People who weld at home, on farms and in small workshops need a return lead for a compact arc welder. One end plugs into the machine; the other is clamped to the work and carries the welding current back. The user moves the clamp many times a day, often with one gloved hand while the other steadies the work. It must stay on bare plate, bar or tube by itself and make good contact even when one side of the work is rusty or painted.

The lead lies on workshop floors among dust, damp and spatter. It is trodden on and tugged. The plug is pushed in and twisted tight by hand with the machine off, and must not come apart when pulled by its grip.

The machine's socket is size 25 to IEC 60974-12. It has a 9 mm bore and a 5 mm keyway, and takes a pin 7.5 mm long whose locking tab is 3.5 mm long, lies at the tip and reaches 6.5 mm from the axis.

| Need | Target or limit |
|---|---|
| Yearly volume | 50,000 |
| Welding current | 100 A |
| Opening at the contacts | at least 45 mm |
| Force on the work, thin sheet to full opening | at least 45 N |
| Hand force to open it | at most 100 N |
| Hard push by the hand at full opening | 250 N without bending |
| Openings in service | 20,000 |
| Clamp length, shut | at most 210 mm |
| Clamp mass, without cable | at most 0.35 kg |
| Cable length | at least 3 m |
| Straight pull on the cable at the clamp | 150 N |

The designer's answer:

**What one hand has to do**

The clamp must go on with one hand and hold by itself. A screw clamp grips harder but needs turning at every move, and a magnet holds only on steel. I choose two levers with a spring that shuts them. The levers do not cross, so squeezing the handles opens the jaws.

The 210 mm length has to be shared between jaw and handle. I put the contacts 81 mm ahead of the pivot and the handle tips 119 mm behind it. A 45 mm opening then takes 2·asin(22.5/81.4) = 32° of turn. With the pivot 28 mm from each lever's back, the handles travel 34° before their tips meet, which opens the contacts about 48 mm. Shut, the clamp is about 205 mm long.

The force limits now become torques. 45 N at the contacts is 3.7 Nm with the jaws shut; 100 N at the tips is 11.9 Nm with them open. The spring has to live between those two.

**The spring and its room**

A compression spring between the handles would share their channel with the cable. That channel is 25 mm wide inside and the cable takes 9.5 mm of it. A torsion coil round the pivot uses room that is otherwise empty, so I take that.

I aim at 52 N when shut, so that a spring 10% weak still passes. The wire is 4 mm oil-tempered silicon-chromium steel, coiled 23 mm in mean diameter with 6.3 turns. Counting the legs as a third of a turn, the rate is 206,000·4⁴/(64·23·6.65) = 5,390 N mm per radian, or 94 N mm per degree. Wound 45° at rest it gives 4.2 Nm. Fully open, at 79°, it gives 7.5 Nm: 92 N at the contacts and 63 N at the handle tips. The nominal wire stress is 32·7,470/(π·4³) = 1,190 MPa, against 1,310 MPa allowed. With 3.5 mm wire on the same coil, the same preload and travel need 6.1 Nm, and that wire is good for only 5.5 Nm.

The coil is 30.6 mm long, so the levers widen from 30 mm at the jaws to 34 and 36.4 mm at the pivot. Its outside stands 5 mm beyond the round ears, which I accept as the price of the force. Each leg turns inwards and lies across the middle of a lever's back, 29.5 mm behind the pivot. A finned nylon arbor keeps the coil centred on the rivet.

**Two channels from sheet**

Each lever is one channel of 1 mm HC420LA, a strong cold-forming steel, with jaw, ears and handle in one blank. At 50,000 a year, dies for blanking and U-forming are justified. The sheet has one thickness and generous corner radii. The pivot holes are pierced after forming, so that they line up. Zinc plating follows.

The worst bending comes with the hand at the tips just before they meet: 63 N × 89.5 mm = 5.6 Nm at the spring's leg. The narrower channel there is 34 mm wide and about 9.4 mm deep, with a section modulus near 47 mm³, so it sees about 120 MPa. A harder squeeze goes into the stop. The handles are 27 and 27.9 mm wide, so one pair of edges always lands on the other by about half a millimetre despite side play.

The rivet has a 5.5 mm shank in 5.65 mm holes. Its far end steps down through a 45° cone to a 4.6 mm stub. The cone seats in the outer lever's smaller hole, so rolling the tail over cannot pinch the inner lever.

**Keeping the current out of the pivot**

Either side of the work may be rusty, so both jaws need a live contact. Current from the far jaw could return through the pivot, but that is a loose steel joint beside a highly stressed spring. I bridge the jaws with a bought 16 mm² copper braid instead. It can carry the full 100 A if only that jaw touches clean metal.

The contacts are copper strip, 27 × 1.21 mm, folded into a rounded nose. Beside the bolt hole they keep (27 − 8.4) × 1.21 = 22.5 mm² of copper. The two noses meet when the clamp is shut and form the closed stop. A progressive die and a multi-slide make them.

One M8 bolt per jaw holds contact, braid and lever together. On the outer lever the same bolt carries the cable lug between two nuts. The current crosses about 10 mm of steel bolt there: at 0.15 µΩm and 36.6 mm² that is 41 µΩ, or 0.4 W at 100 A. Conical washers keep the joints tight as the copper settles.

**Cable and plug**

The cable is bought 6 AWG welding cable, 13.3 mm² and rated 115 A. From the lug it runs along the outer lever, dives through a slot in the back and leaves between the handles. A rubber grommet in the slot grips the jacket by 0.5 mm, which takes side pulls and rocking off the lug.

The socket fixes the plug's front: an 8.95 mm pin with a 3.8 mm wide tab. The rest is my choice. I turn it from 9/16 inch brass hexagon, because the bar's flats then pass the hand's twist from the boot without extra machining, and the tab lies inside the bar's outline.

Solder would be slow and would stiffen the strands where they flex. I clamp them with an M6 set screw through a thin copper ferrule, which keeps the screw from tearing them. The bore sits 2 mm off centre, so the screw has 5.6 mm of wall to thread into; a central bore would leave 3.6 mm.

The boot is moulded EPDM of 80 Shore A. It stretches over the hexagon, and an inner bead drops into a groove in the brass.

**Putting it together**

Contacts, braid and bolts go into both levers while these lie apart on the bench, and the spring and arbor go into the inner one. A fixture nests the levers and winds the spring, and the rivet goes through and is rolled over. The grommet is fitted. The cable, already threaded through grommet, sleeve and boot, gets its crimped lug and shrunk sleeve, and the third nut clamps the lug. At the other end the strands and ferrule go into the plug body, the set screw is tightened, and the boot is pulled forward until its bead seats.

**Check against the brief**

- Volume: the processes suit 50,000 a year; tooling is not costed.
- Current: the cable's 115 A rating covers 100 A; the temperature rise at the joints is to be tested.
- Opening: met, about 48 mm.
- Force on the work: met when new, 52 N shut and 92 N open; a spring 10% weak gives 0.9·52 = 47 N shut, against 45 N.
- Hand force: not shown. A hand centred 90 mm from the pivot needs 1.1·7,470/90 = 91 N with a spring 10% strong. Handles 20 mm shorter would open the jaws to 52 mm, but wind the spring to 7,790 N mm and put the hand at 70 mm, which takes 1.1·7,790/70 = 122 N. With such a strong spring, a hand closer than 82 mm still needs more than 100 N. Where a gloved hand really sits is to be tested; if it is closer, the spring needs more turns, and the levers more width to take them.
- 250 N squeeze: met in bending; the stop takes the surplus. Without the spring's relief, the worst place for the hand would be midway between pivot and stop: 250·113/4 = 7.1 Nm. The narrower handle has a section modulus of about 42 mm³ there and would see about 170 MPa, against a yield of 420 MPa. The handle edges land by only 1 − 0.9/2 = 0.55 mm, so the stop is to be tested; if they slip past each other, the tips need flanges.
- 20,000 openings: not shown. The wire has only 9% in hand at full opening, and that leaves out the coil's curvature, which raises the stress by about 15%, to some 1,370 MPa. The fatigue life must be worked out from that; then a test must show that the spring lasts and still gives 45 N shut.
- Clamp length: met, about 205 mm.
- Clamp mass: not yet shown. The estimate is 0.32 kg without the clip; the two steel levers and the spring make up most of it. In 1.52 mm sheet the levers would weigh 0.24 kg and the clamp 0.40 kg; the 1 mm sheet takes 0.24·0.52/1.52 = 0.08 kg off. The 0.03 kg in hand must also carry the clip below. A sample must be weighed, and the backs must be checked under the spring's legs.
- Cable length: met. The run as laid out is about 3.3 m; with loops a fifth smaller it would be 2.8 m, which is too short.
- 150 N pull: missed. The grommet does not stop a straight pull, so it reaches the crimp. The barrel sits 2.75 mm off the palm's middle, which gives 150·2.75/8.7 + 150/26 = 53 MPa in the lug's neck, high for soft copper. A clip inside the outer handle, near its tip, must grip the jacket and take the pull instead. How hard it must squeeze, how it is fixed to the 1 mm back and how the cable gets past the spring's leg to the tip have to be worked out.
- Socket: to be tested with a gauge. The 8.95 mm pin suits the 9 mm bore and the 3.8 mm tab the 5 mm keyway, but the tab's root radii clear the keyway's corners by only about 0.01 mm. They must shrink from 1.8 to 1.3 mm or less, to end inside the keyway. The boot's hold when the plug is pulled by it is to be tested; if it slips off, bead and groove must be deeper.
- Workshop floor: open. The spring is only blackened, a poor guard against damp, and needs a zinc-flake coating. Dust, spatter and treading are to be tested.

Two weaknesses are still to be cured. Only friction holds the clamp on the work; its hold on plate, bar and tube must be tested, and if it slips, the contacts need teeth. And the cable lies loose between the handles, whose edges can crush it and bare the conductor; the clip must also hold it clear of them.

The model still lacks the clip, the smaller tab root and the spring's coating. Before release they must go in, and the tests and checks named above must be passed.

design.py (build123d, millimetres) builds the pieces and their assembly, and ends with product, the parts list, where each made piece names the folder of its shop programs. Its other words: bodies: what moves as one, the first standing still; joins: how the copies of a body hold; joints: a tree, each at 0 in the pose drawn; flexible: thin and springy; stops: copies that meet at the end of a range; springs: their two ends; cables: drawn only; order: each copy with the way it comes from, and how far; show: about six seconds of the product at work; stands: false if it is held, hung or bolted down; set: formed after fitting; slings: cloth or cord fast to two bodies; in_place: wound, tied or threaded where it sits; yearly: how many are made in a year; spec: the ratings, loads, sizes and flows of such a product.

FILE: design.py
"""Welding earth lead: spring clamp, coiled cable and twist-lock plug."""
from math import asin, atan2, cos, degrees, hypot, radians, sin, tan

from build123d import *


# Levers: x runs from the pivot to the handle, z from the back into the channel.
SHEET = 1  # of a cold-forming HC420LA: a 400 N grip against the open stop gives 290 MPa
JAW_W, INNER_W, EAR_PLAY, TAPER_X = 30, 34, 0.2, (-52, -24)  # both jaws have one width; the channels widen to take the coil
OUTER_W = INNER_W + 2 * (SHEET + EAR_PLAY)
INNER_GRIP_W, OUTER_GRIP_W = 27, 27.9  # staggered, so that one pair of edges meets by 0.5 mm however the tips shift in their play
NOSE, TIP, PIVOT_Z = -87.5, 119, 28
SPLAY = 8.3  # each back to the clamp's middle plane, jaws shut
BACK_ROWS = [  # x, rise of the back, share of the narrowing to the grip, corner radius
    (32, 0, 0, 3.3), (43, 1, 0.3, 3.9), (54, 2.3, 0.7, 4.5), (65, 3.3, 0.95, 5), (76, 3.7, 1, 5),
    (87, 3.4, 1, 5), (98, 2.6, 1, 5), (110, 1.4, 1, 5), (122, -0.1, 1, 5)]
JAW_Z, ROOT_R = 7, 0.8
NOSE_R, NOSE_LOBE_Z = 5.2, 5.8
LOBE_X, LOBE_Z, LOBE_R, LOBE_LEAN = -58.7, 10.3, 4.6, 10
EAR_R, EAR_LEAN, THROAT_R, FRONT_THROAT_Z, REAR_THROAT_Z = 8.5, 18, 15, 10.7, 8.5
BELLY_X, BELLY_Z, BELLY_R, TIP_Z, TIP_R = 70, 12.5, 250, 10.3, 9
BOLT_X, BOLT_HOLE = -69.3, 8.4
SLOT_X, SLOT_L, SLOT_W = -5, 35, 12  # cable slot in the outer lever

# Contacts, in the levers' axes
STRIP, CONTACT_W = 1.21, 27  # fills the jaw, whose walls keep it from turning
END_W, KEY_NOTCH, FOOT_NOTCH = 23, 1.5, 6  # the strip's ends are notched, so that the foot clears the channel's corners
FOLD_X, FOLD_R, HEEL_R, REAR_LEAN, FRONT_LEAN = -80, 4.1, 1, 8, 18
KEY_X, KEY_L, FOOT_L = BOLT_X + 6.9, 3, 2  # a tab keys the bolt's head, a foot stands on the lever's back
FOLD_Z = PIVOT_Z - (FOLD_R - FOLD_X * sin(radians(SPLAY))) / cos(radians(SPLAY))  # the folds meet in the middle plane

# Braid, in the clamp's axes
BRAID_W, BRAID_T = 15, 1.5
EYE_T, BRAID_EYE, BRAID_OUT = 1.2, 8, -58.5  # the ends are pressed solid, so that they hardly settle
WEAVE_ROWS, WEAVE_CORDS, WEAVE_DEPTH = 44, 6, 0.25
BIGHT = [(-47, 17), (-34, 12), (-26.5, 5), (-23.5, -3), (-26.5, -10), (-35, -15), (-48, -17.5)]
BIGHT_LEAN, LEAN_SHARE = 30, 0.7  # the slack loop leans over along this share of its length
SEAT_Z = SHEET + EYE_T  # the contacts lie on the braid's ends
HEAD_Z = SEAT_Z + STRIP

# Pivot rivet
RIVET_HEAD_D, RIVET_HEAD_H, RIVET_RIM = 8.5, 2.2, 0.4
RIVET_D, STUB_D, RIVET_BORE, RIVET_BORE_L, ROLL_D, ROLL_H = 5.5, 4.6, 3.2, 0.8, 7, 0.9  # shank, stub and rolled tail
PIVOT_HOLE, STUB_HOLE = RIVET_D + 0.15, STUB_D + 0.1
CONE_Z = SHEET - OUTER_W - (STUB_HOLE - STUB_D) / 2

# Torsion spring: 52 N at the shut jaws, 92 N at the open ones, 63 N at the handle tips and 1190 MPa in the wire
WIRE, COIL_R, COIL_PITCH, FULL_TURNS, LEG_ANGLE, PRELOAD = 4, 11.5, 4.2, 6, 23, 45
KNEE_R, TOE_L = 8, 8  # each leg turns in and lies flat across its lever's back
ARBOR_D, ARBOR_L, ARBOR_BORE, HUB_D, FUNNEL = 17.5, 31, 5.8, 10.5, 1  # centres the coil on the rivet
FINS, FIN_T, DRAFT = 6, 2, 0.6
WRAP = 360 * FULL_TURNS + 180 - 2 * (LEG_ANGLE + SPLAY)
COIL_L = COIL_PITCH * WRAP / 360
LEG_L = (PIVOT_Z - SHEET - WIRE / 2 - COIL_R * cos(radians(LEG_ANGLE))) / sin(radians(LEG_ANGLE))

# Bought parts
M8, M8_AF, M8_FACE, M8_HEAD, M8_NUT, BOLT_L, POINT = 8, 13, 13.2, 5.3, 5, 20, 0.6  # thin nuts: 10 Nm is half their proof load
M8_BEARING_D, M8_BEARING_H = 11.6, 0.5  # under the head
WASHER_D, WASHER_BORE, WASHER_T = 16, 8.2, 1.4  # keeps the jaw's preload as the copper settles, and the lug's barrel off the lever
LUG_WASHER_T = 0.8  # as wide as the lug's palm; springs and locks the terminal nut
M6, M6_KEY, SET_SCREW_L, SCREW_SUNK = 6, 3, 8, 0.4
LUG_W, LUG_T, LUG_END = 13, 2, 23.5
BARREL_D, BARREL_BORE, BARREL_L = 7.5, 5.5, 11  # under the sleeve
CABLE_D = 9.5
SLEEVE_T, SLEEVE_START, SLEEVE_FLARE, SLEEVE_RUN, SLEEVE_BEND_R, SLEEVE_BEND = 0.5, 9, 6, 16, 45, 14
GROMMET_T, GROMMET_WALL, GROMMET_LIP = 1, 1.5, 3  # its opening is 0.5 narrower than the cable and grips the jacket

# Plug: z runs along the pin, from the shoulder. The pin fits the 9 mm bore of a size 25 socket to IEC 60974-12.
PIN_D, PIN_L, PIN_CHAMFER = 8.95, 7.5, 0.4
TAB_W, TAB_L, TAB_D, TAB_ROOT_R = 3.8, 3.5, 13, 1.8  # for a 5 mm keyway
HEX_AF, HEX_L, FACE_D = 14.287, 33, 13.5  # 9/16 inch bar
GROOVE_D, GROOVE_Z, GROOVE_W = 11.5, -9.5, 4  # runs all round, for the boot's bead
BORE_D, BORE_L, BORE_Y, BORE_SINK_D = 7, 19, -2, 8
FOIL, FERRULE_D, FERRULE_L, SEAM, DENT_L = 0.46, 6.6, 18, 0.4, 5
SCREW_Z, FERRULE_Y = BORE_L / 2 - HEX_L, BORE_Y - (BORE_D - FERRULE_D) / 2
DENT_Y = HEX_AF / 2 - SCREW_SUNK - SET_SCREW_L - FERRULE_Y  # the screw ends just under the flat

# Boot of 80 Shore A, in the plug's axes. The brass shoulder stands proud of it and seats on the socket.
BOOT_FRONT, BOOT_L, MOUTH_D = -0.5, 74, 18
COLLAR_D, COLLAR_CHAMFER, COLLAR_L, NECK_L, EDGE_R = 23.5, 4, 8.5, 1, 0.5
BODY_D, BODY_END_D, BODY_L = 20.3, 18.3, 53.5
RINGS, RING_PITCH, RING_STEP, RING_GROOVE, TAIL_D = 4, 4.6, 1.1, 0.7, 12
RIBS, RIB_L, RIB_W, RIB_H, RIB_FLANK, RIB_FALL = 6, 29, 3.6, 1.2, 55, 4
BEAD_W, BEAD_RAMP, THROAT_D = 3.8, 2.2, 13.5  # the bead rides in on its ramp and holds by its square back
SEAT_AF, SEAL_D, SEAL_L = 13.7, 8.6, 8  # stretched over the hexagon and over the jacket

CLAMP = Pos(0, 0, 30.25) * Rot(0, 0, -41.5) * Rot(0, 8.3, 0)
PLUG = Pos(-95.4, -45.8, 11.1) * Rot(0, 0, -66) * Rot(0, -98, 0) * Rot(0, 0, -18)
THROUGH_SLOT = [(3, 0, 3.5), (18, 3, 15.5)]  # the cable's way between the handles, in the outer lever's axes
COIL = [
    (30, -15, 46), (36, -38, 50), (38, -58, 46), (35, -77, 39), (22, -93, 28), (4, -99, 15), (-16, -91, 8), (-29, -68, 5),
    (-31, -35, 5), (-24, -2, 5), (-10, 26, 5), (14, 48, 5)]
LOOPS = [(1.22 * x, 1.22 * y, z) for x, y, z in [  # spread, so that the run passes 3 m and lies clear of the handle tips
    (46, 56, 5), (78, 43, 5), (101, 12, 5), (107, -27, 5),
    (91, -65, 5), (56, -92, 5), (12, -103, 5), (-34, -99, 5), (-75, -77, 5), (-103, -40, 5), (-111, 5, 5), (-92, 45, 5),
    (-50, 73, 5), (0, 84, 5), (51, 80, 5), (92, 56, 5), (116, 10, 5), (118, -39, 5), (95, -81, 5), (53, -108, 5),
    (3, -123, 5), (-47, -122, 5), (-89, -100, 6), (-116, -56, 10), (-117, -10, 14), (-93, 27, 11), (-48, 56, 6), (0, 72, 5),
    (49, 69, 6), (90, 42, 11), (112, -5, 12), (107, -51, 11), (79, -86, 12), (35, -107, 11), (-16, -114, 7), (-64, -106, 6),
    (-96, -78, 9), (-107, -34, 14), (-94, 10, 17), (-59, 46, 15), (-14, 66, 13), (36, 66, 14), (79, 46, 17), (105, 5, 20),
    (108, -42, 21), (92, -82, 20), (60, -115, 15), (21, -129, 12), (-14, -124, 15), (-39, -108, 20)]]

OUTER_IN_CLAMP = Rot(0, 0, SPLAY) * Pos(0, PIVOT_Z, 0) * Rot(90, 0, 0)
INNER_IN_CLAMP = Rot(180, 0, 0) * OUTER_IN_CLAMP
OUTER, INNER = CLAMP * OUTER_IN_CLAMP, CLAMP * INNER_IN_CLAMP
LUG_RISE = WASHER_T + M8_NUT + LUG_T
LUG = OUTER * Pos(BOLT_X, 0, -LUG_RISE)
SLEEVE_AXIS = LUG_RISE - GROMMET_T - SLEEVE_T - CABLE_D / 2  # the sleeve lies on the grommet
SLEEVE_BEND_X = LUG_END + SLEEVE_FLARE + SLEEVE_RUN
UP = (Align.CENTER, Align.CENTER, Align.MIN)
DOWN = (Align.CENTER, Align.CENTER, Align.MAX)


def rounded(corners):
    """A face through corners (x, y) or (x, y, radius)."""
    with BuildSketch() as face:
        Polygon(*[c[:2] for c in corners], align=None)
        for x, y, radius in (c for c in corners if len(c) == 3):
            fillet(face.vertices().sort_by_distance((x, y, 0))[0], radius)
    return face.sketch


def peak(x, z, radius, lean, front_z, rear_z, root_r):
    """Corners of a round-topped lobe about (x, z), with leaning flanks."""
    apex, slope = z + radius / sin(radians(lean)), tan(radians(lean))
    return [(x + (apex - rear_z) * slope, rear_z, root_r), (x, apex, radius), (x - (apex - front_z) * slope, front_z, root_r)]


def side_outline():
    """A lever seen from the side: handle, ear, rear lobe and nose lobe."""
    with BuildSketch() as side:
        add(rounded([(NOSE, -SHEET), (TIP, -SHEET), (TIP, TIP_Z, TIP_R), (BELLY_X, BELLY_Z, BELLY_R),
                     *peak(0, PIVOT_Z, EAR_R, EAR_LEAN, FRONT_THROAT_Z, REAR_THROAT_Z, THROAT_R),
                     *peak(LOBE_X, LOBE_Z, LOBE_R, LOBE_LEAN, JAW_Z, JAW_Z, ROOT_R),
                     (NOSE + NOSE_R, JAW_Z), (NOSE, NOSE_LOBE_Z)]))
        with Locations((NOSE + NOSE_R, NOSE_LOBE_Z)):
            Circle(NOSE_R)
        fillet(side.vertices().sort_by_distance((NOSE + 2 * NOSE_R, JAW_Z, 0))[0], ROOT_R)
    return side.sketch


def channel_rows(width, grip):
    """The channel from the nose to the tip: x, width, rise of the back, corner radius."""
    handle = [(x, width + (grip - width) * share, rise, radius) for x, rise, share, radius in BACK_ROWS]
    return [(x, w, *handle[0][2:]) for x, w in ((NOSE - 3, JAW_W), (TAPER_X[0], JAW_W), (TAPER_X[1], width))] + handle


def trough(width, grip, inset=0, height=50):
    """The solid that a lever's sheet wraps: its outside, or with inset = SHEET its inside."""
    sections = []
    for x, across, rise, radius in channel_rows(width, grip):
        half = across / 2 - inset
        corners = [(-half, rise + inset, radius - inset), (half, rise + inset, radius - inset), (half, height), (-half, height)]
        sections.append(Plane.YZ.offset(x) * rounded(corners).face())
    with BuildPart() as body:
        loft(sections[:1 - len(BACK_ROWS)], ruled=True)
        loft(sections[-len(BACK_ROWS):])
    return body.part


def lever(width, grip, far_hole):
    outside, inside, outline = trough(width, grip), trough(width, grip, SHEET), side_outline()
    with BuildPart() as part:
        with BuildSketch(Plane.XZ):
            add(outline)
        extrude(amount=width, both=True)
        add(outside, mode=Mode.INTERSECT)
        add(inside, mode=Mode.SUBTRACT)
        with Locations((BOLT_X, 0)):
            Hole(BOLT_HOLE / 2)
        for hole, side in ((PIVOT_HOLE, -1), (far_hole, 1)):
            with BuildSketch(Plane.XZ), Locations((0, PIVOT_Z)):
                Circle(hole / 2)
            extrude(amount=side * width, mode=Mode.SUBTRACT)
    return part.part


def make_inner_lever():
    return lever(INNER_W, INNER_GRIP_W, PIVOT_HOLE)


def make_outer_lever():
    channel = lever(OUTER_W, OUTER_GRIP_W, STUB_HOLE)
    with BuildPart() as part:
        add(channel)
        with BuildSketch(), Locations((SLOT_X, 0)):
            SlotOverall(SLOT_L, SLOT_W)
        extrude(amount=SHEET, mode=Mode.SUBTRACT)
    return part.part


def contact_run():
    """The strip from the key tab's tip to the foot: each straight length with the angle and inside radius of the bend after it."""
    rear, front = radians(REAR_LEAN), radians(FRONT_LEAN)
    rear_l = (FOLD_Z - HEAD_Z - HEEL_R - (FOLD_R + HEEL_R) * sin(rear)) / cos(rear)
    heel_x = FOLD_X + (FOLD_R + HEEL_R) * cos(rear) - rear_l * sin(rear)
    front_l = (FOLD_Z + (FOLD_R - STRIP - HEEL_R) * sin(front) - SHEET - STRIP - HEEL_R) / cos(front)
    return [(KEY_L, 90, HEEL_R), (KEY_X - HEEL_R - heel_x, 90 + REAR_LEAN, HEEL_R),
            (rear_l, FRONT_LEAN - REAR_LEAN - 180, FOLD_R - STRIP), (front_l, -90 - FRONT_LEAN, HEEL_R)]


def make_contact():
    point, heading = Vector(KEY_X + STRIP / 2, HEAD_Z + HEEL_R + KEY_L), -90
    with BuildLine() as path:
        for length, angle, radius in contact_run():
            leg = PolarLine(point, length, heading)
            point, heading = JernArc(leg @ 1, leg % 1, radius + STRIP / 2, -angle) @ 1, heading - angle
        PolarLine(point, FOOT_L, heading)
    whole = Plane.XZ * path.wire()
    with BuildPart() as part:
        for run, width in ((whole, END_W), (whole.trim(KEY_NOTCH / whole.length, 1 - FOOT_NOTCH / whole.length), CONTACT_W)):
            with BuildSketch(Plane(run @ 0, x_dir=(0, 1, 0), z_dir=run % 0)):
                Rectangle(width, STRIP)
            sweep(path=run)
        with Locations((BOLT_X, 0, HEAD_Z)):
            Hole(BOLT_HOLE / 2, STRIP)
    return part.part


def make_braid():
    """Flat copper braid with compacted, punched ends."""
    jaws = (OUTER_IN_CLAMP, INNER_IN_CLAMP)
    ends = [Plane(jaw * Pos(BRAID_OUT, 0, SHEET + BRAID_T / 2)) for jaw in jaws]
    bight = Spline(ends[0].origin, *BIGHT, ends[1].origin, tangents=(ends[0].x_dir, -ends[1].x_dir))
    rows = []
    for row in range(WEAVE_ROWS + 1):
        u = row / WEAVE_ROWS
        lean = BIGHT_LEAN * sin(radians(180 * min(u / LEAN_SHARE, 1))) ** 2
        face = [(BRAID_W * (k / (2 * WEAVE_CORDS) - 0.5), BRAID_T / 2 - WEAVE_DEPTH * ((k + row) % 2)) for k in range(2 * WEAVE_CORDS + 1)]
        section = Plane(bight @ u, x_dir=(0, 0, 1), z_dir=bight % u).location * Rot(0, 0, -lean)
        rows.append(section * Wire.make_polygon(face + [(x, -y) for x, y in reversed(face)]))
    with BuildPart() as part:
        with BuildSketch(*[Plane(jaw * Pos(BOLT_X, 0, SHEET)) for jaw in jaws]):
            with Locations((-BRAID_EYE, 0)):
                Rectangle(BRAID_OUT - BOLT_X + BRAID_EYE, BRAID_W, align=(Align.MIN, Align.CENTER))
            Circle(BOLT_HOLE / 2, mode=Mode.SUBTRACT)
        extrude(amount=EYE_T)
        add(Solid.make_loft(rows, ruled=True))
    return part.part


def make_rivet():
    """Shoulder rivet as set, z = 0 under the head. The shoulder is a 45 degree cone: it draws ears and arbor into line on the way in,
    then seats in the far ear's hole, so that setting cannot pinch the inner lever."""
    r, stub, tail = RIVET_D / 2, STUB_D / 2, -OUTER_W
    with BuildPart() as part:
        with BuildSketch(Plane.XZ):
            with BuildLine():
                TangentArc((0, RIVET_HEAD_H), (RIVET_HEAD_D / 2, RIVET_RIM), tangent=(1, 0))
                Polyline((RIVET_HEAD_D / 2, RIVET_RIM), (RIVET_HEAD_D / 2, 0), (r, 0),
                         (r, CONE_Z + r - stub), (stub, CONE_Z), (stub, tail), (ROLL_D / 2, tail))
                ThreePointArc((ROLL_D / 2, tail), ((ROLL_D + RIVET_BORE) / 4, tail - ROLL_H), (RIVET_BORE / 2, tail))
                Polyline((RIVET_BORE / 2, tail), (RIVET_BORE / 2, tail + RIVET_BORE_L), (0, tail + RIVET_BORE_L), (0, RIVET_HEAD_H))
            make_face()
        revolve(axis=Axis.Z)
    return part.part


def spring_path():
    """The wire's centre line in the clamp's axes: the coil, and the legs from it to the outer and the inner lever."""
    coil = Pos(0, 0, -COIL_L / 2) * Rot(0, 0, 90 + LEG_ANGLE + SPLAY) * Edge.make_helix(COIL_PITCH, COIL_L, COIL_R)
    legs = []
    for root, side in ((coil @ 0, 1), (coil @ 1, -1)):
        knee = root + Vector(LEG_L, 0, 0).rotate(Axis.Z, side * (LEG_ANGLE + SPLAY))
        legs.append(FilletPolyline(root, knee, knee + Vector(0, 0, side * (KNEE_R + TOE_L)), radius=KNEE_R).wire())
    return coil, *legs


def make_spring():
    coil, outer, inner = spring_path()
    with BuildPart() as part:
        for wire, lead in ((outer, outer), (coil, outer), (inner, inner)):
            with BuildSketch(Plane(wire @ 0, z_dir=lead % 0)):
                Circle(WIRE / 2)
            sweep(path=wire, is_frenet=wire is coil)
    return part.part


def make_arbor():
    """A finned bush, drafted both ways from its middle, with a funnel for the rivet at each end."""
    end, bore = ARBOR_L / 2, ARBOR_BORE / 2
    lean = end * tan(radians(DRAFT))
    with BuildPart() as part:
        for z, inset in ((0, 0), (end, lean)):
            with BuildSketch(Plane.XY.offset(z)) as star:
                Circle(HUB_D / 2 - inset)
                with PolarLocations(0, FINS):
                    Rectangle(ARBOR_D / 2 - inset, FIN_T - 2 * inset, align=(Align.MIN, Align.CENTER))
                fillet(star.vertices(), FIN_T / 4)
        loft(ruled=True)
        with BuildSketch(Plane.XZ):
            Polygon((0, 0), (bore, 0), (bore + lean, end - FUNNEL), (bore + lean + FUNNEL, end), (0, end), align=None)
        revolve(axis=Axis.Z, mode=Mode.SUBTRACT)
        mirror(about=Plane.XY)
    return part.part


def hexagon(af, height, face_d):
    """A hexagon on z = 0, corners on x, both ends chamfered down to face_d."""
    radius = 0.6 * af  # just outside the corners
    with BuildPart() as part:
        Cylinder(radius, height, align=UP)
        chamfer(part.edges().filter_by(GeomType.CIRCLE), radius - face_d / 2)
        with BuildSketch():
            RegularPolygon(af / 2, 6, major_radius=False)
        extrude(amount=height, mode=Mode.INTERSECT)
    return part.part


def make_bolt():
    head = hexagon(M8_AF, M8_HEAD - M8_BEARING_H, M8_FACE)
    with BuildPart() as part:
        Cylinder(M8 / 2, BOLT_L, align=DOWN)
        chamfer(part.edges().sort_by(Axis.Z)[0], POINT)
        Cylinder(M8_BEARING_D / 2, M8_BEARING_H, align=UP)
        with Locations((0, 0, M8_BEARING_H)):
            add(head)
    return part.part


def washer(outside, bore, thickness):
    """A conical spring washer, drawn as squeezed flat"""
    with BuildPart() as part:
        Cylinder(outside / 2, thickness, align=UP)
        Hole(bore / 2)
    return part.part


def make_lock_washer():
    return washer(WASHER_D, WASHER_BORE, WASHER_T)


def make_lug_washer():
    return washer(LUG_W, BOLT_HOLE, LUG_WASHER_T)


def make_nut():
    blank = hexagon(M8_AF, M8_NUT, M8_FACE)
    with BuildPart() as part:
        add(blank)
        Hole(M8 / 2)
    return part.part


def make_set_screw():
    with BuildPart() as part:
        Cylinder(M6 / 2, SET_SCREW_L, align=DOWN)
        chamfer(part.edges().sort_by(Axis.Z)[0], POINT)
        with BuildSketch():
            RegularPolygon(M6_KEY / 2, 6, major_radius=False)
        extrude(amount=-M6_KEY, mode=Mode.SUBTRACT)
    return part.part


def lug_shank(wall):
    """The lug's neck and barrel, or the sleeve that is shrunk on them."""
    with BuildPart() as part:
        with BuildSketch(Plane.YZ.offset(LUG_W / 2)), Locations((0, LUG_T / 2)):
            SlotOverall(LUG_W + 2 * wall, LUG_T + 2 * wall)
        with BuildSketch(Plane.YZ.offset(LUG_END - BARREL_L)) as barrel, Locations((0, BARREL_D / 2)):
            Circle(BARREL_D / 2 + wall)
        loft()
        extrude(barrel.sketch, amount=BARREL_L)
    return part.part


def make_lug_strands():
    """The cable's stripped end in the lug"""
    with BuildPart() as part:
        with BuildSketch(Plane.YZ.offset(LUG_END - BARREL_L)), Locations((0, BARREL_D / 2)):
            Circle(BARREL_BORE / 2)
        extrude(amount=BARREL_L + SLEEVE_FLARE)
    return part.part


def make_lug():
    """The palm lies on z = 0 round the bolt; the cable leaves along x."""
    shank, strands = lug_shank(0), make_lug_strands()
    with BuildPart() as part:
        with BuildSketch():
            Circle(LUG_W / 2)
            Rectangle(LUG_W / 2, LUG_W, align=(Align.MIN, Align.CENTER))
            Circle(BOLT_HOLE / 2, mode=Mode.SUBTRACT)
        extrude(amount=LUG_T)
        add(shank)
        add(strands, mode=Mode.SUBTRACT)
    return part.part


def sleeve_path():
    """The cable's run inside the sleeve, in the lug's axes."""
    with BuildLine(Plane.XZ) as path:
        run = Line((LUG_END + SLEEVE_FLARE, SLEEVE_AXIS), (SLEEVE_BEND_X, SLEEVE_AXIS))
        JernArc(run @ 1, run % 1, SLEEVE_BEND_R, SLEEVE_BEND)
    return path.wire()

def make_sleeve():
    """Heat-shrink tube, as shrunk over the lug and the cable's jacket."""
    path, layers = sleeve_path(), []
    for wall in (SLEEVE_T, 0):
        shank = lug_shank(wall)
        with BuildPart() as layer:
            add(shank)
            with BuildSketch(Plane.YZ.offset(LUG_END)), Locations((0, BARREL_D / 2)):
                Circle(BARREL_D / 2 + wall)
            with BuildSketch(Plane.YZ.offset(LUG_END + SLEEVE_FLARE)) as jacket, Locations((0, SLEEVE_AXIS)):
                Circle(CABLE_D / 2 + wall)
            loft()
            sweep(jacket.sketch, path)
        layers.append(layer.part)
    return split(layers[0] - layers[1], Plane.YZ.offset(SLEEVE_START))

def make_grommet():
    """Lines the cable slot; z = 0 on the lever's back."""
    with BuildPart() as part:
        with BuildSketch(Plane.XY.offset(-GROMMET_T)):
            SlotOverall(SLOT_L + 2 * GROMMET_LIP, SLOT_W + 2 * GROMMET_LIP)
            SlotOverall(SLOT_L - 2 * GROMMET_WALL, SLOT_W - 2 * GROMMET_WALL, mode=Mode.SUBTRACT)
        extrude(amount=SHEET + 2 * GROMMET_T)
        with BuildSketch():
            Rectangle(2 * SLOT_L, 2 * SLOT_W)
            SlotOverall(SLOT_L, SLOT_W, mode=Mode.SUBTRACT)
        extrude(amount=SHEET, mode=Mode.SUBTRACT)
    return part.part


def pin_outline():
    """Pin and locking tab, seen from the tip."""
    with BuildSketch() as outline:
        Rectangle(TAB_D, TAB_W, align=(Align.MIN, Align.CENTER))
        Circle(TAB_D / 2, mode=Mode.INTERSECT)
        Circle(PIN_D / 2)
        fillet([v for v in outline.vertices() if abs(hypot(v.X, v.Y) - PIN_D / 2) < 0.01 and v.X > 0], TAB_ROOT_R)
    return outline.sketch


def make_plug_body():
    bar, tip = hexagon(HEX_AF, HEX_L, FACE_D), pin_outline()
    with BuildPart() as part:
        with BuildSketch(Plane.XY.offset(PIN_L)):
            add(tip)
        extrude(amount=-TAB_L)
        chamfer(part.edges().group_by(Axis.Z)[-1], PIN_CHAMFER)
        Cylinder(PIN_D / 2, PIN_L - TAB_L, align=UP)
        with Locations((0, 0, -HEX_L)):
            add(bar)
        with BuildSketch(Plane.XZ), Locations((GROOVE_D / 2, GROOVE_Z)):
            Rectangle(GROOVE_W, GROOVE_W, align=(Align.MIN, Align.CENTER))
        revolve(axis=Axis.Z, mode=Mode.SUBTRACT)
        with Locations((0, BORE_Y, BORE_L - HEX_L)):
            Cylinder(BORE_D / 2, BORE_L, align=DOWN, mode=Mode.SUBTRACT)
            Cone(BORE_D / 2, 0, BORE_D / 2 / tan(radians(59)), align=UP, mode=Mode.SUBTRACT)
        with Locations((0, BORE_Y, -HEX_L)):
            Cone(BORE_SINK_D / 2, 0, BORE_SINK_D / 2, align=UP, mode=Mode.SUBTRACT)
        with BuildSketch(Plane.XZ.offset(-BORE_Y)), Locations((0, SCREW_Z)):
            Circle(M6 / 2)
        extrude(amount=-HEX_AF, mode=Mode.SUBTRACT)
    return part.part


def crushed(inset):
    """The ferrule's outside as the set screw dents it, or with inset = FOIL the strands in it."""
    floor, half = DENT_Y - inset, DENT_L / 2 + inset * tan(radians(22.5))
    with BuildPart() as part:
        Cylinder(FERRULE_D / 2 - inset, FERRULE_L)
        with BuildSketch(Plane.YZ):
            Polygon((floor, half), (floor, -half), (floor + BORE_D, -half - BORE_D), (floor + BORE_D, half + BORE_D), align=None)
        extrude(amount=BORE_D, both=True, mode=Mode.SUBTRACT)
    return part.part


def make_ferrule():
    outside, strands = crushed(0), crushed(FOIL)
    with BuildPart() as part:
        add(outside)
        add(strands, mode=Mode.SUBTRACT)
        with Locations((0, -FERRULE_D / 2)):
            Box(SEAM, 4 * FOIL, FERRULE_L, mode=Mode.SUBTRACT)
    return part.part


def make_plug_strands():
    """The cable's stripped end in the ferrule"""
    return crushed(FOIL)


def boot_outside():
    neck, tail, end = BOOT_FRONT - COLLAR_L, BOOT_FRONT - BODY_L - RINGS * RING_PITCH, BOOT_FRONT - BOOT_L
    corners = [(0, BOOT_FRONT), (MOUTH_D / 2, BOOT_FRONT, 2 * EDGE_R), (COLLAR_D / 2, BOOT_FRONT - COLLAR_CHAMFER, COLLAR_CHAMFER),
               (COLLAR_D / 2, neck, 2 * EDGE_R), (BODY_D / 2, neck - NECK_L, EDGE_R)]
    for k in range(RINGS):  # a groove ahead of each ring
        z, r = BOOT_FRONT - BODY_L - k * RING_PITCH, (BODY_END_D - k * RING_STEP) / 2
        corners += [(r, z + RING_GROOVE, EDGE_R), (r - RING_GROOVE - RING_STEP / 2, z, EDGE_R / 2), (r - RING_STEP / 4, z - RING_GROOVE, EDGE_R)]
    corners += [((BODY_END_D - RINGS * RING_STEP) / 2, tail, 2 * EDGE_R), (TAIL_D / 2, tail - RING_GROOVE, EDGE_R), (TAIL_D / 2, end, EDGE_R), (0, end)]
    profile = rounded(corners)
    with BuildPart() as rib:  # stands out at the collar and runs out into the body
        with BuildSketch(Plane.XY.offset(neck + NECK_L)), Locations((0, BODY_D / 2 + RIB_H)):
            Trapezoid(RIB_W, 1.5 * RIB_H, RIB_FLANK, align=(Align.CENTER, Align.MAX))
        extrude(amount=RIB_L, dir=(0, -tan(radians(RIB_FALL)), -1))
    with BuildPart() as part:
        with BuildSketch(Plane.XZ):
            add(profile)
        revolve(axis=Axis.Z)
        with PolarLocations(0, RIBS):
            add(rib.part)
    return part.part


def boot_bore():
    """Hexagonal seat with its bead, the cable's room, and the tail's seal on the jacket."""
    end = BOOT_FRONT - BOOT_L
    with BuildPart() as part:
        with BuildSketch(Plane.XY.offset(BOOT_FRONT)):
            RegularPolygon(SEAT_AF / 2, 6, major_radius=False)
        extrude(amount=-BOOT_FRONT - HEX_L)
        with BuildSketch(Plane.XZ), Locations((GROOVE_D / 2, GROOVE_Z - BEAD_W / 2)):
            Polygon((0, 0), (BEAD_W, 0), (BEAD_W, BEAD_W), (BEAD_RAMP, BEAD_W), (0, BEAD_W - BEAD_RAMP), align=None)
        revolve(axis=Axis.Z, mode=Mode.SUBTRACT)
        with BuildSketch(Plane.XZ):
            Polygon((0, -HEX_L), (0, end), (SEAL_D / 2, end), (SEAL_D / 2, end + SEAL_L), (THROAT_D / 2, -HEX_L), align=None)
        revolve(axis=Axis.Z)
    return part.part


def make_boot():
    outside, bore = boot_outside(), boot_bore()
    with BuildPart() as part:
        add(outside)
        add(bore, mode=Mode.SUBTRACT)
    return part.part


def opening():
    """The turn of the inner lever at which the rounds of the two handle tips meet."""
    slope = atan2(BELLY_Z - TIP_Z, TIP - BELLY_X)
    x, z = TIP - TIP_R, PIVOT_Z - (TIP_Z + TIP_R * tan(slope) - TIP_R / cos(slope))
    return 2 * (SPLAY + degrees(atan2(z, x) - asin(TIP_R / hypot(x, z))))


def at(frame, *point):
    return list((frame * Pos(*point)).position)


def way(frame, *direction):
    return list((frame * Pos(*direction)).position - frame.position)


def cable_run():
    """From the lug through the slot and round the coil into the plug."""
    run = sleeve_path()
    start = [["frame", at(LUG, run @ u), way(LUG, run % u)] for u in (0, 0.6, 1)]
    end = [["frame", at(PLUG, 0, y, z), way(PLUG, 0, 0, 1)] for y, z in ((0, BOOT_FRONT - BOOT_L), (BORE_Y, -HEX_L))]
    points = [Vector(p) for p in (start[-1][1], *(at(OUTER, *p) for p in THROUGH_SLOT), *COIL, *LOOPS, end[0][1])]
    return start + [["frame", list(p), list((b - a).normalized())] for a, p, b in zip(points, points[1:], points[2:])] + end


if __name__ == "__main__":
    contact, bolt, lock_washer, nut = make_contact(), make_bolt(), make_lock_washer(), make_nut()
    FLATS = Rot(0, 0, 30)  # each bolt head lies between its contact's fold and key tab, so that only the nuts need a spanner
    FERRULE = PLUG * Pos(0, FERRULE_Y, SCREW_Z)
    assembly = Compound(children=[
        OUTER * make_outer_lever(),  # Outer lever-1
        INNER * make_inner_lever(),  # Inner lever-1
        CLAMP * make_spring(),  # Spring-1
        CLAMP * make_arbor(),  # Arbor-1
        CLAMP * Pos(0, 0, OUTER_W / 2) * make_rivet(),  # Rivet-1
        CLAMP * make_braid(),  # Braid-1
        *[jaw * contact for jaw in (OUTER, INNER)],  # Contact
        *[jaw * Pos(BOLT_X, 0, HEAD_Z) * FLATS * bolt for jaw in (OUTER, INNER)],  # Jaw bolt
        *[jaw * Pos(BOLT_X, 0, -WASHER_T) * lock_washer for jaw in (OUTER, INNER)],  # Lock washer
        *[jaw * Pos(BOLT_X, 0, -WASHER_T - M8_NUT) * FLATS * nut for jaw in (OUTER, INNER)],  # Nut
        LUG * Pos(0, 0, -LUG_WASHER_T) * make_lug_washer(),  # Lug washer-1
        LUG * Pos(0, 0, -LUG_WASHER_T - M8_NUT) * FLATS * nut,  # Nut-3
        LUG * make_lug(),  # Lug-1
        LUG * make_lug_strands(),  # Lug strands-1
        LUG * make_sleeve(),  # Sleeve-1
        OUTER * Pos(SLOT_X, 0, 0) * make_grommet(),  # Grommet-1
        PLUG * make_plug_body(),  # Plug body-1
        FERRULE * make_ferrule(),  # Ferrule-1
        FERRULE * make_plug_strands(),  # Plug strands-1
        PLUG * Pos(0, HEX_AF / 2 - SCREW_SUNK, SCREW_Z) * Rot(-90, 0, 0) * make_set_screw(),  # Set screw-1
        PLUG * make_boot(),  # Boot-1
    ])

OPEN = opening()
INNER_JAW = ["Inner lever-1", "Contact-2", "Jaw bolt-2", "Lock washer-2", "Nut-2"]
product = {
    "name": "Welding earth lead with spring clamp and twist-lock plug",
    "yearly": 50000,
    "pieces": {
        "Outer lever": {"folder": "outer_lever", "material": "high-strength steel HC420LA", "finish": "zinc steel"},
        "Inner lever": {"folder": "inner_lever", "material": "high-strength steel HC420LA", "finish": "zinc steel"},
        "Spring": {"folder": "spring", "material": "spring steel", "finish": "blackened steel"},  # oil-tempered FDSiCr, good for 1310 MPa
        "Arbor": {"folder": "arbor", "material": "PA6-GF30", "finish": "black plastic"},
        "Rivet": {"folder": "rivet", "material": "cold-heading steel C10C", "finish": "zinc steel", "set": True},
        "Contact": {"folder": "contact", "material": "copper", "finish": "copper"},
        "Plug body": {"folder": "plug_body", "material": "brass C360", "finish": "brass",
                      "threads": [{"male": False, "d": M6, "pitch": 1, "from": [0, HEX_AF / 2, SCREW_Z], "to": [0, BORE_Y + BORE_D / 2, SCREW_Z]}]},
        "Ferrule": {"folder": "ferrule", "material": "copper", "finish": "copper", "set": True},
        "Boot": {"folder": "boot", "material": "rubber EPDM", "finish": "black rubber"},
        "Braid": {"bought": "earthing band of flat copper braid, 16 mm2, 15 x 1.5, ends pressed and punched for M8", "material": "copper braid",
                  "finish": "copper", "grams": 17},
        "Jaw bolt": {"bought": "ISO4017 M8x20", "finish": "zinc steel"},
        "Lock washer": {"bought": "conical spring washer NF E 25-511 Z8, 8.2 x 16 x 1.4", "material": "spring steel", "finish": "zinc steel", "grams": 1.6},
        "Lug washer": {"bought": "serrated conical safety washer S8, 8.4 x 13 x 0.8", "material": "spring steel", "finish": "zinc steel", "grams": 0.5},
        "Nut": {"bought": "hexagon nut DIN 936 M8", "material": "steel", "finish": "zinc steel", "grams": 4,
                "threads": [{"male": False, "d": M8, "pitch": 1.25, "from": [0, 0, 0], "to": [0, 0, M8_NUT]}]},
        "Set screw": {"bought": "ISO4026 M6x8", "finish": "zinc steel"},
        "Lug": {"bought": "bare ring terminal 16 mm2, M8", "material": "copper, tinned", "finish": "tin", "grams": 4.5},
        "Sleeve": {"bought": "heat-shrink tube 12/4 x 50", "material": "polyolefin", "finish": "black rubber", "grams": 1, "flexible": True},
        "Grommet": {"bought": "oval rubber grommet for a 35 x 12 slot, opening 32 x 9, 1 mm panel", "material": "rubber", "finish": "black rubber", "grams": 1, "flexible": True},
        # The strands are no pieces of their own: they are the two ends of the one cable, which is 3.3 m long as it lies
        "Lug strands": {"bought": "welding cable 6 AWG, 115 A: its stripped end in the lug", "material": "copper", "finish": "copper", "grams": 2},
        "Plug strands": {"bought": "welding cable 6 AWG, 115 A: its stripped end in the plug", "material": "copper", "finish": "copper", "grams": 2},
    },
    "bodies": {"frame": ["Outer lever-1"], "jaw": INNER_JAW},
    "joins": [
        ["Rivet-1", "Outer lever-1", "stake"],
        ["Lug-1", "Lug strands-1", "crimp"],  # the barrel is drawn round, without the die's indent
        ["Sleeve-1", "Lug-1", "press"],  # shrunk on with hot air
        ["Ferrule-1", "Plug strands-1", "crimp"],  # crushed by the set screw, with no crimping tool
        ["Boot-1", "Plug body-1", "snap"]],
    "joints": [{"name": "squeeze", "type": "hinge", "on": "frame", "moves": "jaw", "at": at(CLAMP, 0, 0, 0), "axis": way(CLAMP, 0, 0, 1), "range": [0, OPEN]}],
    "stops": [{"joint": "squeeze", "at": 0, "between": ["Contact-1", "Contact-2"]},
              {"joint": "squeeze", "at": OPEN, "between": ["Outer lever-1", "Inner lever-1"]}],
    "springs": [{"copy": "Spring-1", "from": ["frame", at(CLAMP, spring_path()[1] @ 1)], "to": ["jaw", at(CLAMP, spring_path()[2] @ 1)]}],
    "slings": [["Braid-1", "frame", "jaw"]],
    "cables": [{"d": CABLE_D, "finish": "black rubber", "through": cable_run()}],
    "order": [
        {"put": ["Contact-1"]},
        {"put": ["Jaw bolt-1"], "from": way(OUTER, 0, 0, 1), "travel": 25},
        {"group": "inner contact", "steps": [
            {"put": ["Contact-2"]},
            {"put": ["Jaw bolt-2"], "from": way(INNER, 0, 0, 1), "travel": 25}]},
        {"put": ["@inner contact"], "from": way(INNER, 0, 0, -1), "travel": 20},
        {"put": ["Braid-1"], "in_place": "threaded"},
        {"put": ["Inner lever-1"], "from": way(INNER, 0, 0, -1), "travel": 55},
        {"put": ["Lock washer-2"], "from": way(INNER, 0, 0, -1), "travel": 20},
        {"put": ["Nut-2"], "from": way(INNER, 0, 0, -1), "travel": 20},
        {"group": "coil", "steps": [
            {"put": ["Spring-1"]},
            {"put": ["Arbor-1"], "from": way(CLAMP, 0, 0, 1), "travel": 35}]},
        {"put": ["@coil"], "from": way(INNER, 0, 0, 1), "travel": 50},  # goes in relaxed
        {"put": ["Outer lever-1"], "from": way(OUTER, 0, 0, -1), "travel": 55},  # bolted to the braid's free end as it lies on the bench
        {"put": ["Lock washer-1"], "from": way(OUTER, 0, 0, -1), "travel": 20},
        {"put": ["Nut-1"], "from": way(OUTER, 0, 0, -1), "travel": 20},
        {"put": ["Rivet-1"], "from": way(CLAMP, 0, 0, 1), "travel": 45},  # with both jaws tight, a fixture nests the levers and winds the spring
        {"put": ["Grommet-1"], "from": way(OUTER, 0, 0, -1), "travel": 10},
        {"group": "terminal", "steps": [  # the cable is first threaded through grommet, sleeve and boot
            {"put": ["Lug-1"]},
            {"put": ["Lug strands-1"], "from": way(LUG, 1, 0, 0), "travel": 20},
            {"put": ["Sleeve-1"], "in_place": "threaded"}]},  # slid up at its full size, then shrunk
        {"put": ["@terminal"], "from": way(OUTER, 0, 0, -1), "travel": 20},
        {"put": ["Lug washer-1"], "from": way(OUTER, 0, 0, -1), "travel": 15},
        {"put": ["Nut-3"], "from": way(OUTER, 0, 0, -1), "travel": 15},
        {"group": "plug", "steps": [
            {"put": ["Plug strands-1"]},
            {"put": ["Ferrule-1"], "from": way(PLUG, 0, 0, 1), "travel": 20},
            {"put": ["Plug body-1"], "from": way(PLUG, 0, 0, 1), "travel": 22},
            {"put": ["Set screw-1"], "from": way(PLUG, 0, 1, 0), "travel": 12},
            {"put": ["Boot-1"], "from": way(PLUG, 0, 0, -1), "travel": 40}]},
        {"put": ["@plug"], "from": [0, 0, 1], "travel": 40},
    ],
    "show": [{"move": {"squeeze": OPEN}, "seconds": 1.8}, {"move": {"squeeze": 0}, "seconds": 1.2},
             {"move": {"squeeze": OPEN / 2}, "seconds": 1.5}, {"move": {"squeeze": 0}, "seconds": 1.5}],
    "stands": False,  # held in the hand, then hung on the work
    # The hand only opens the jaws, and comes to rest on the open stop; the contacts carry the spring's force alone.
    "spec": {"loads": [{"joint": "squeeze", "newtons": 250}, {"on": "Lug-1", "newtons": 150, "way": way(LUG, 1, 0, 0)}]},
}
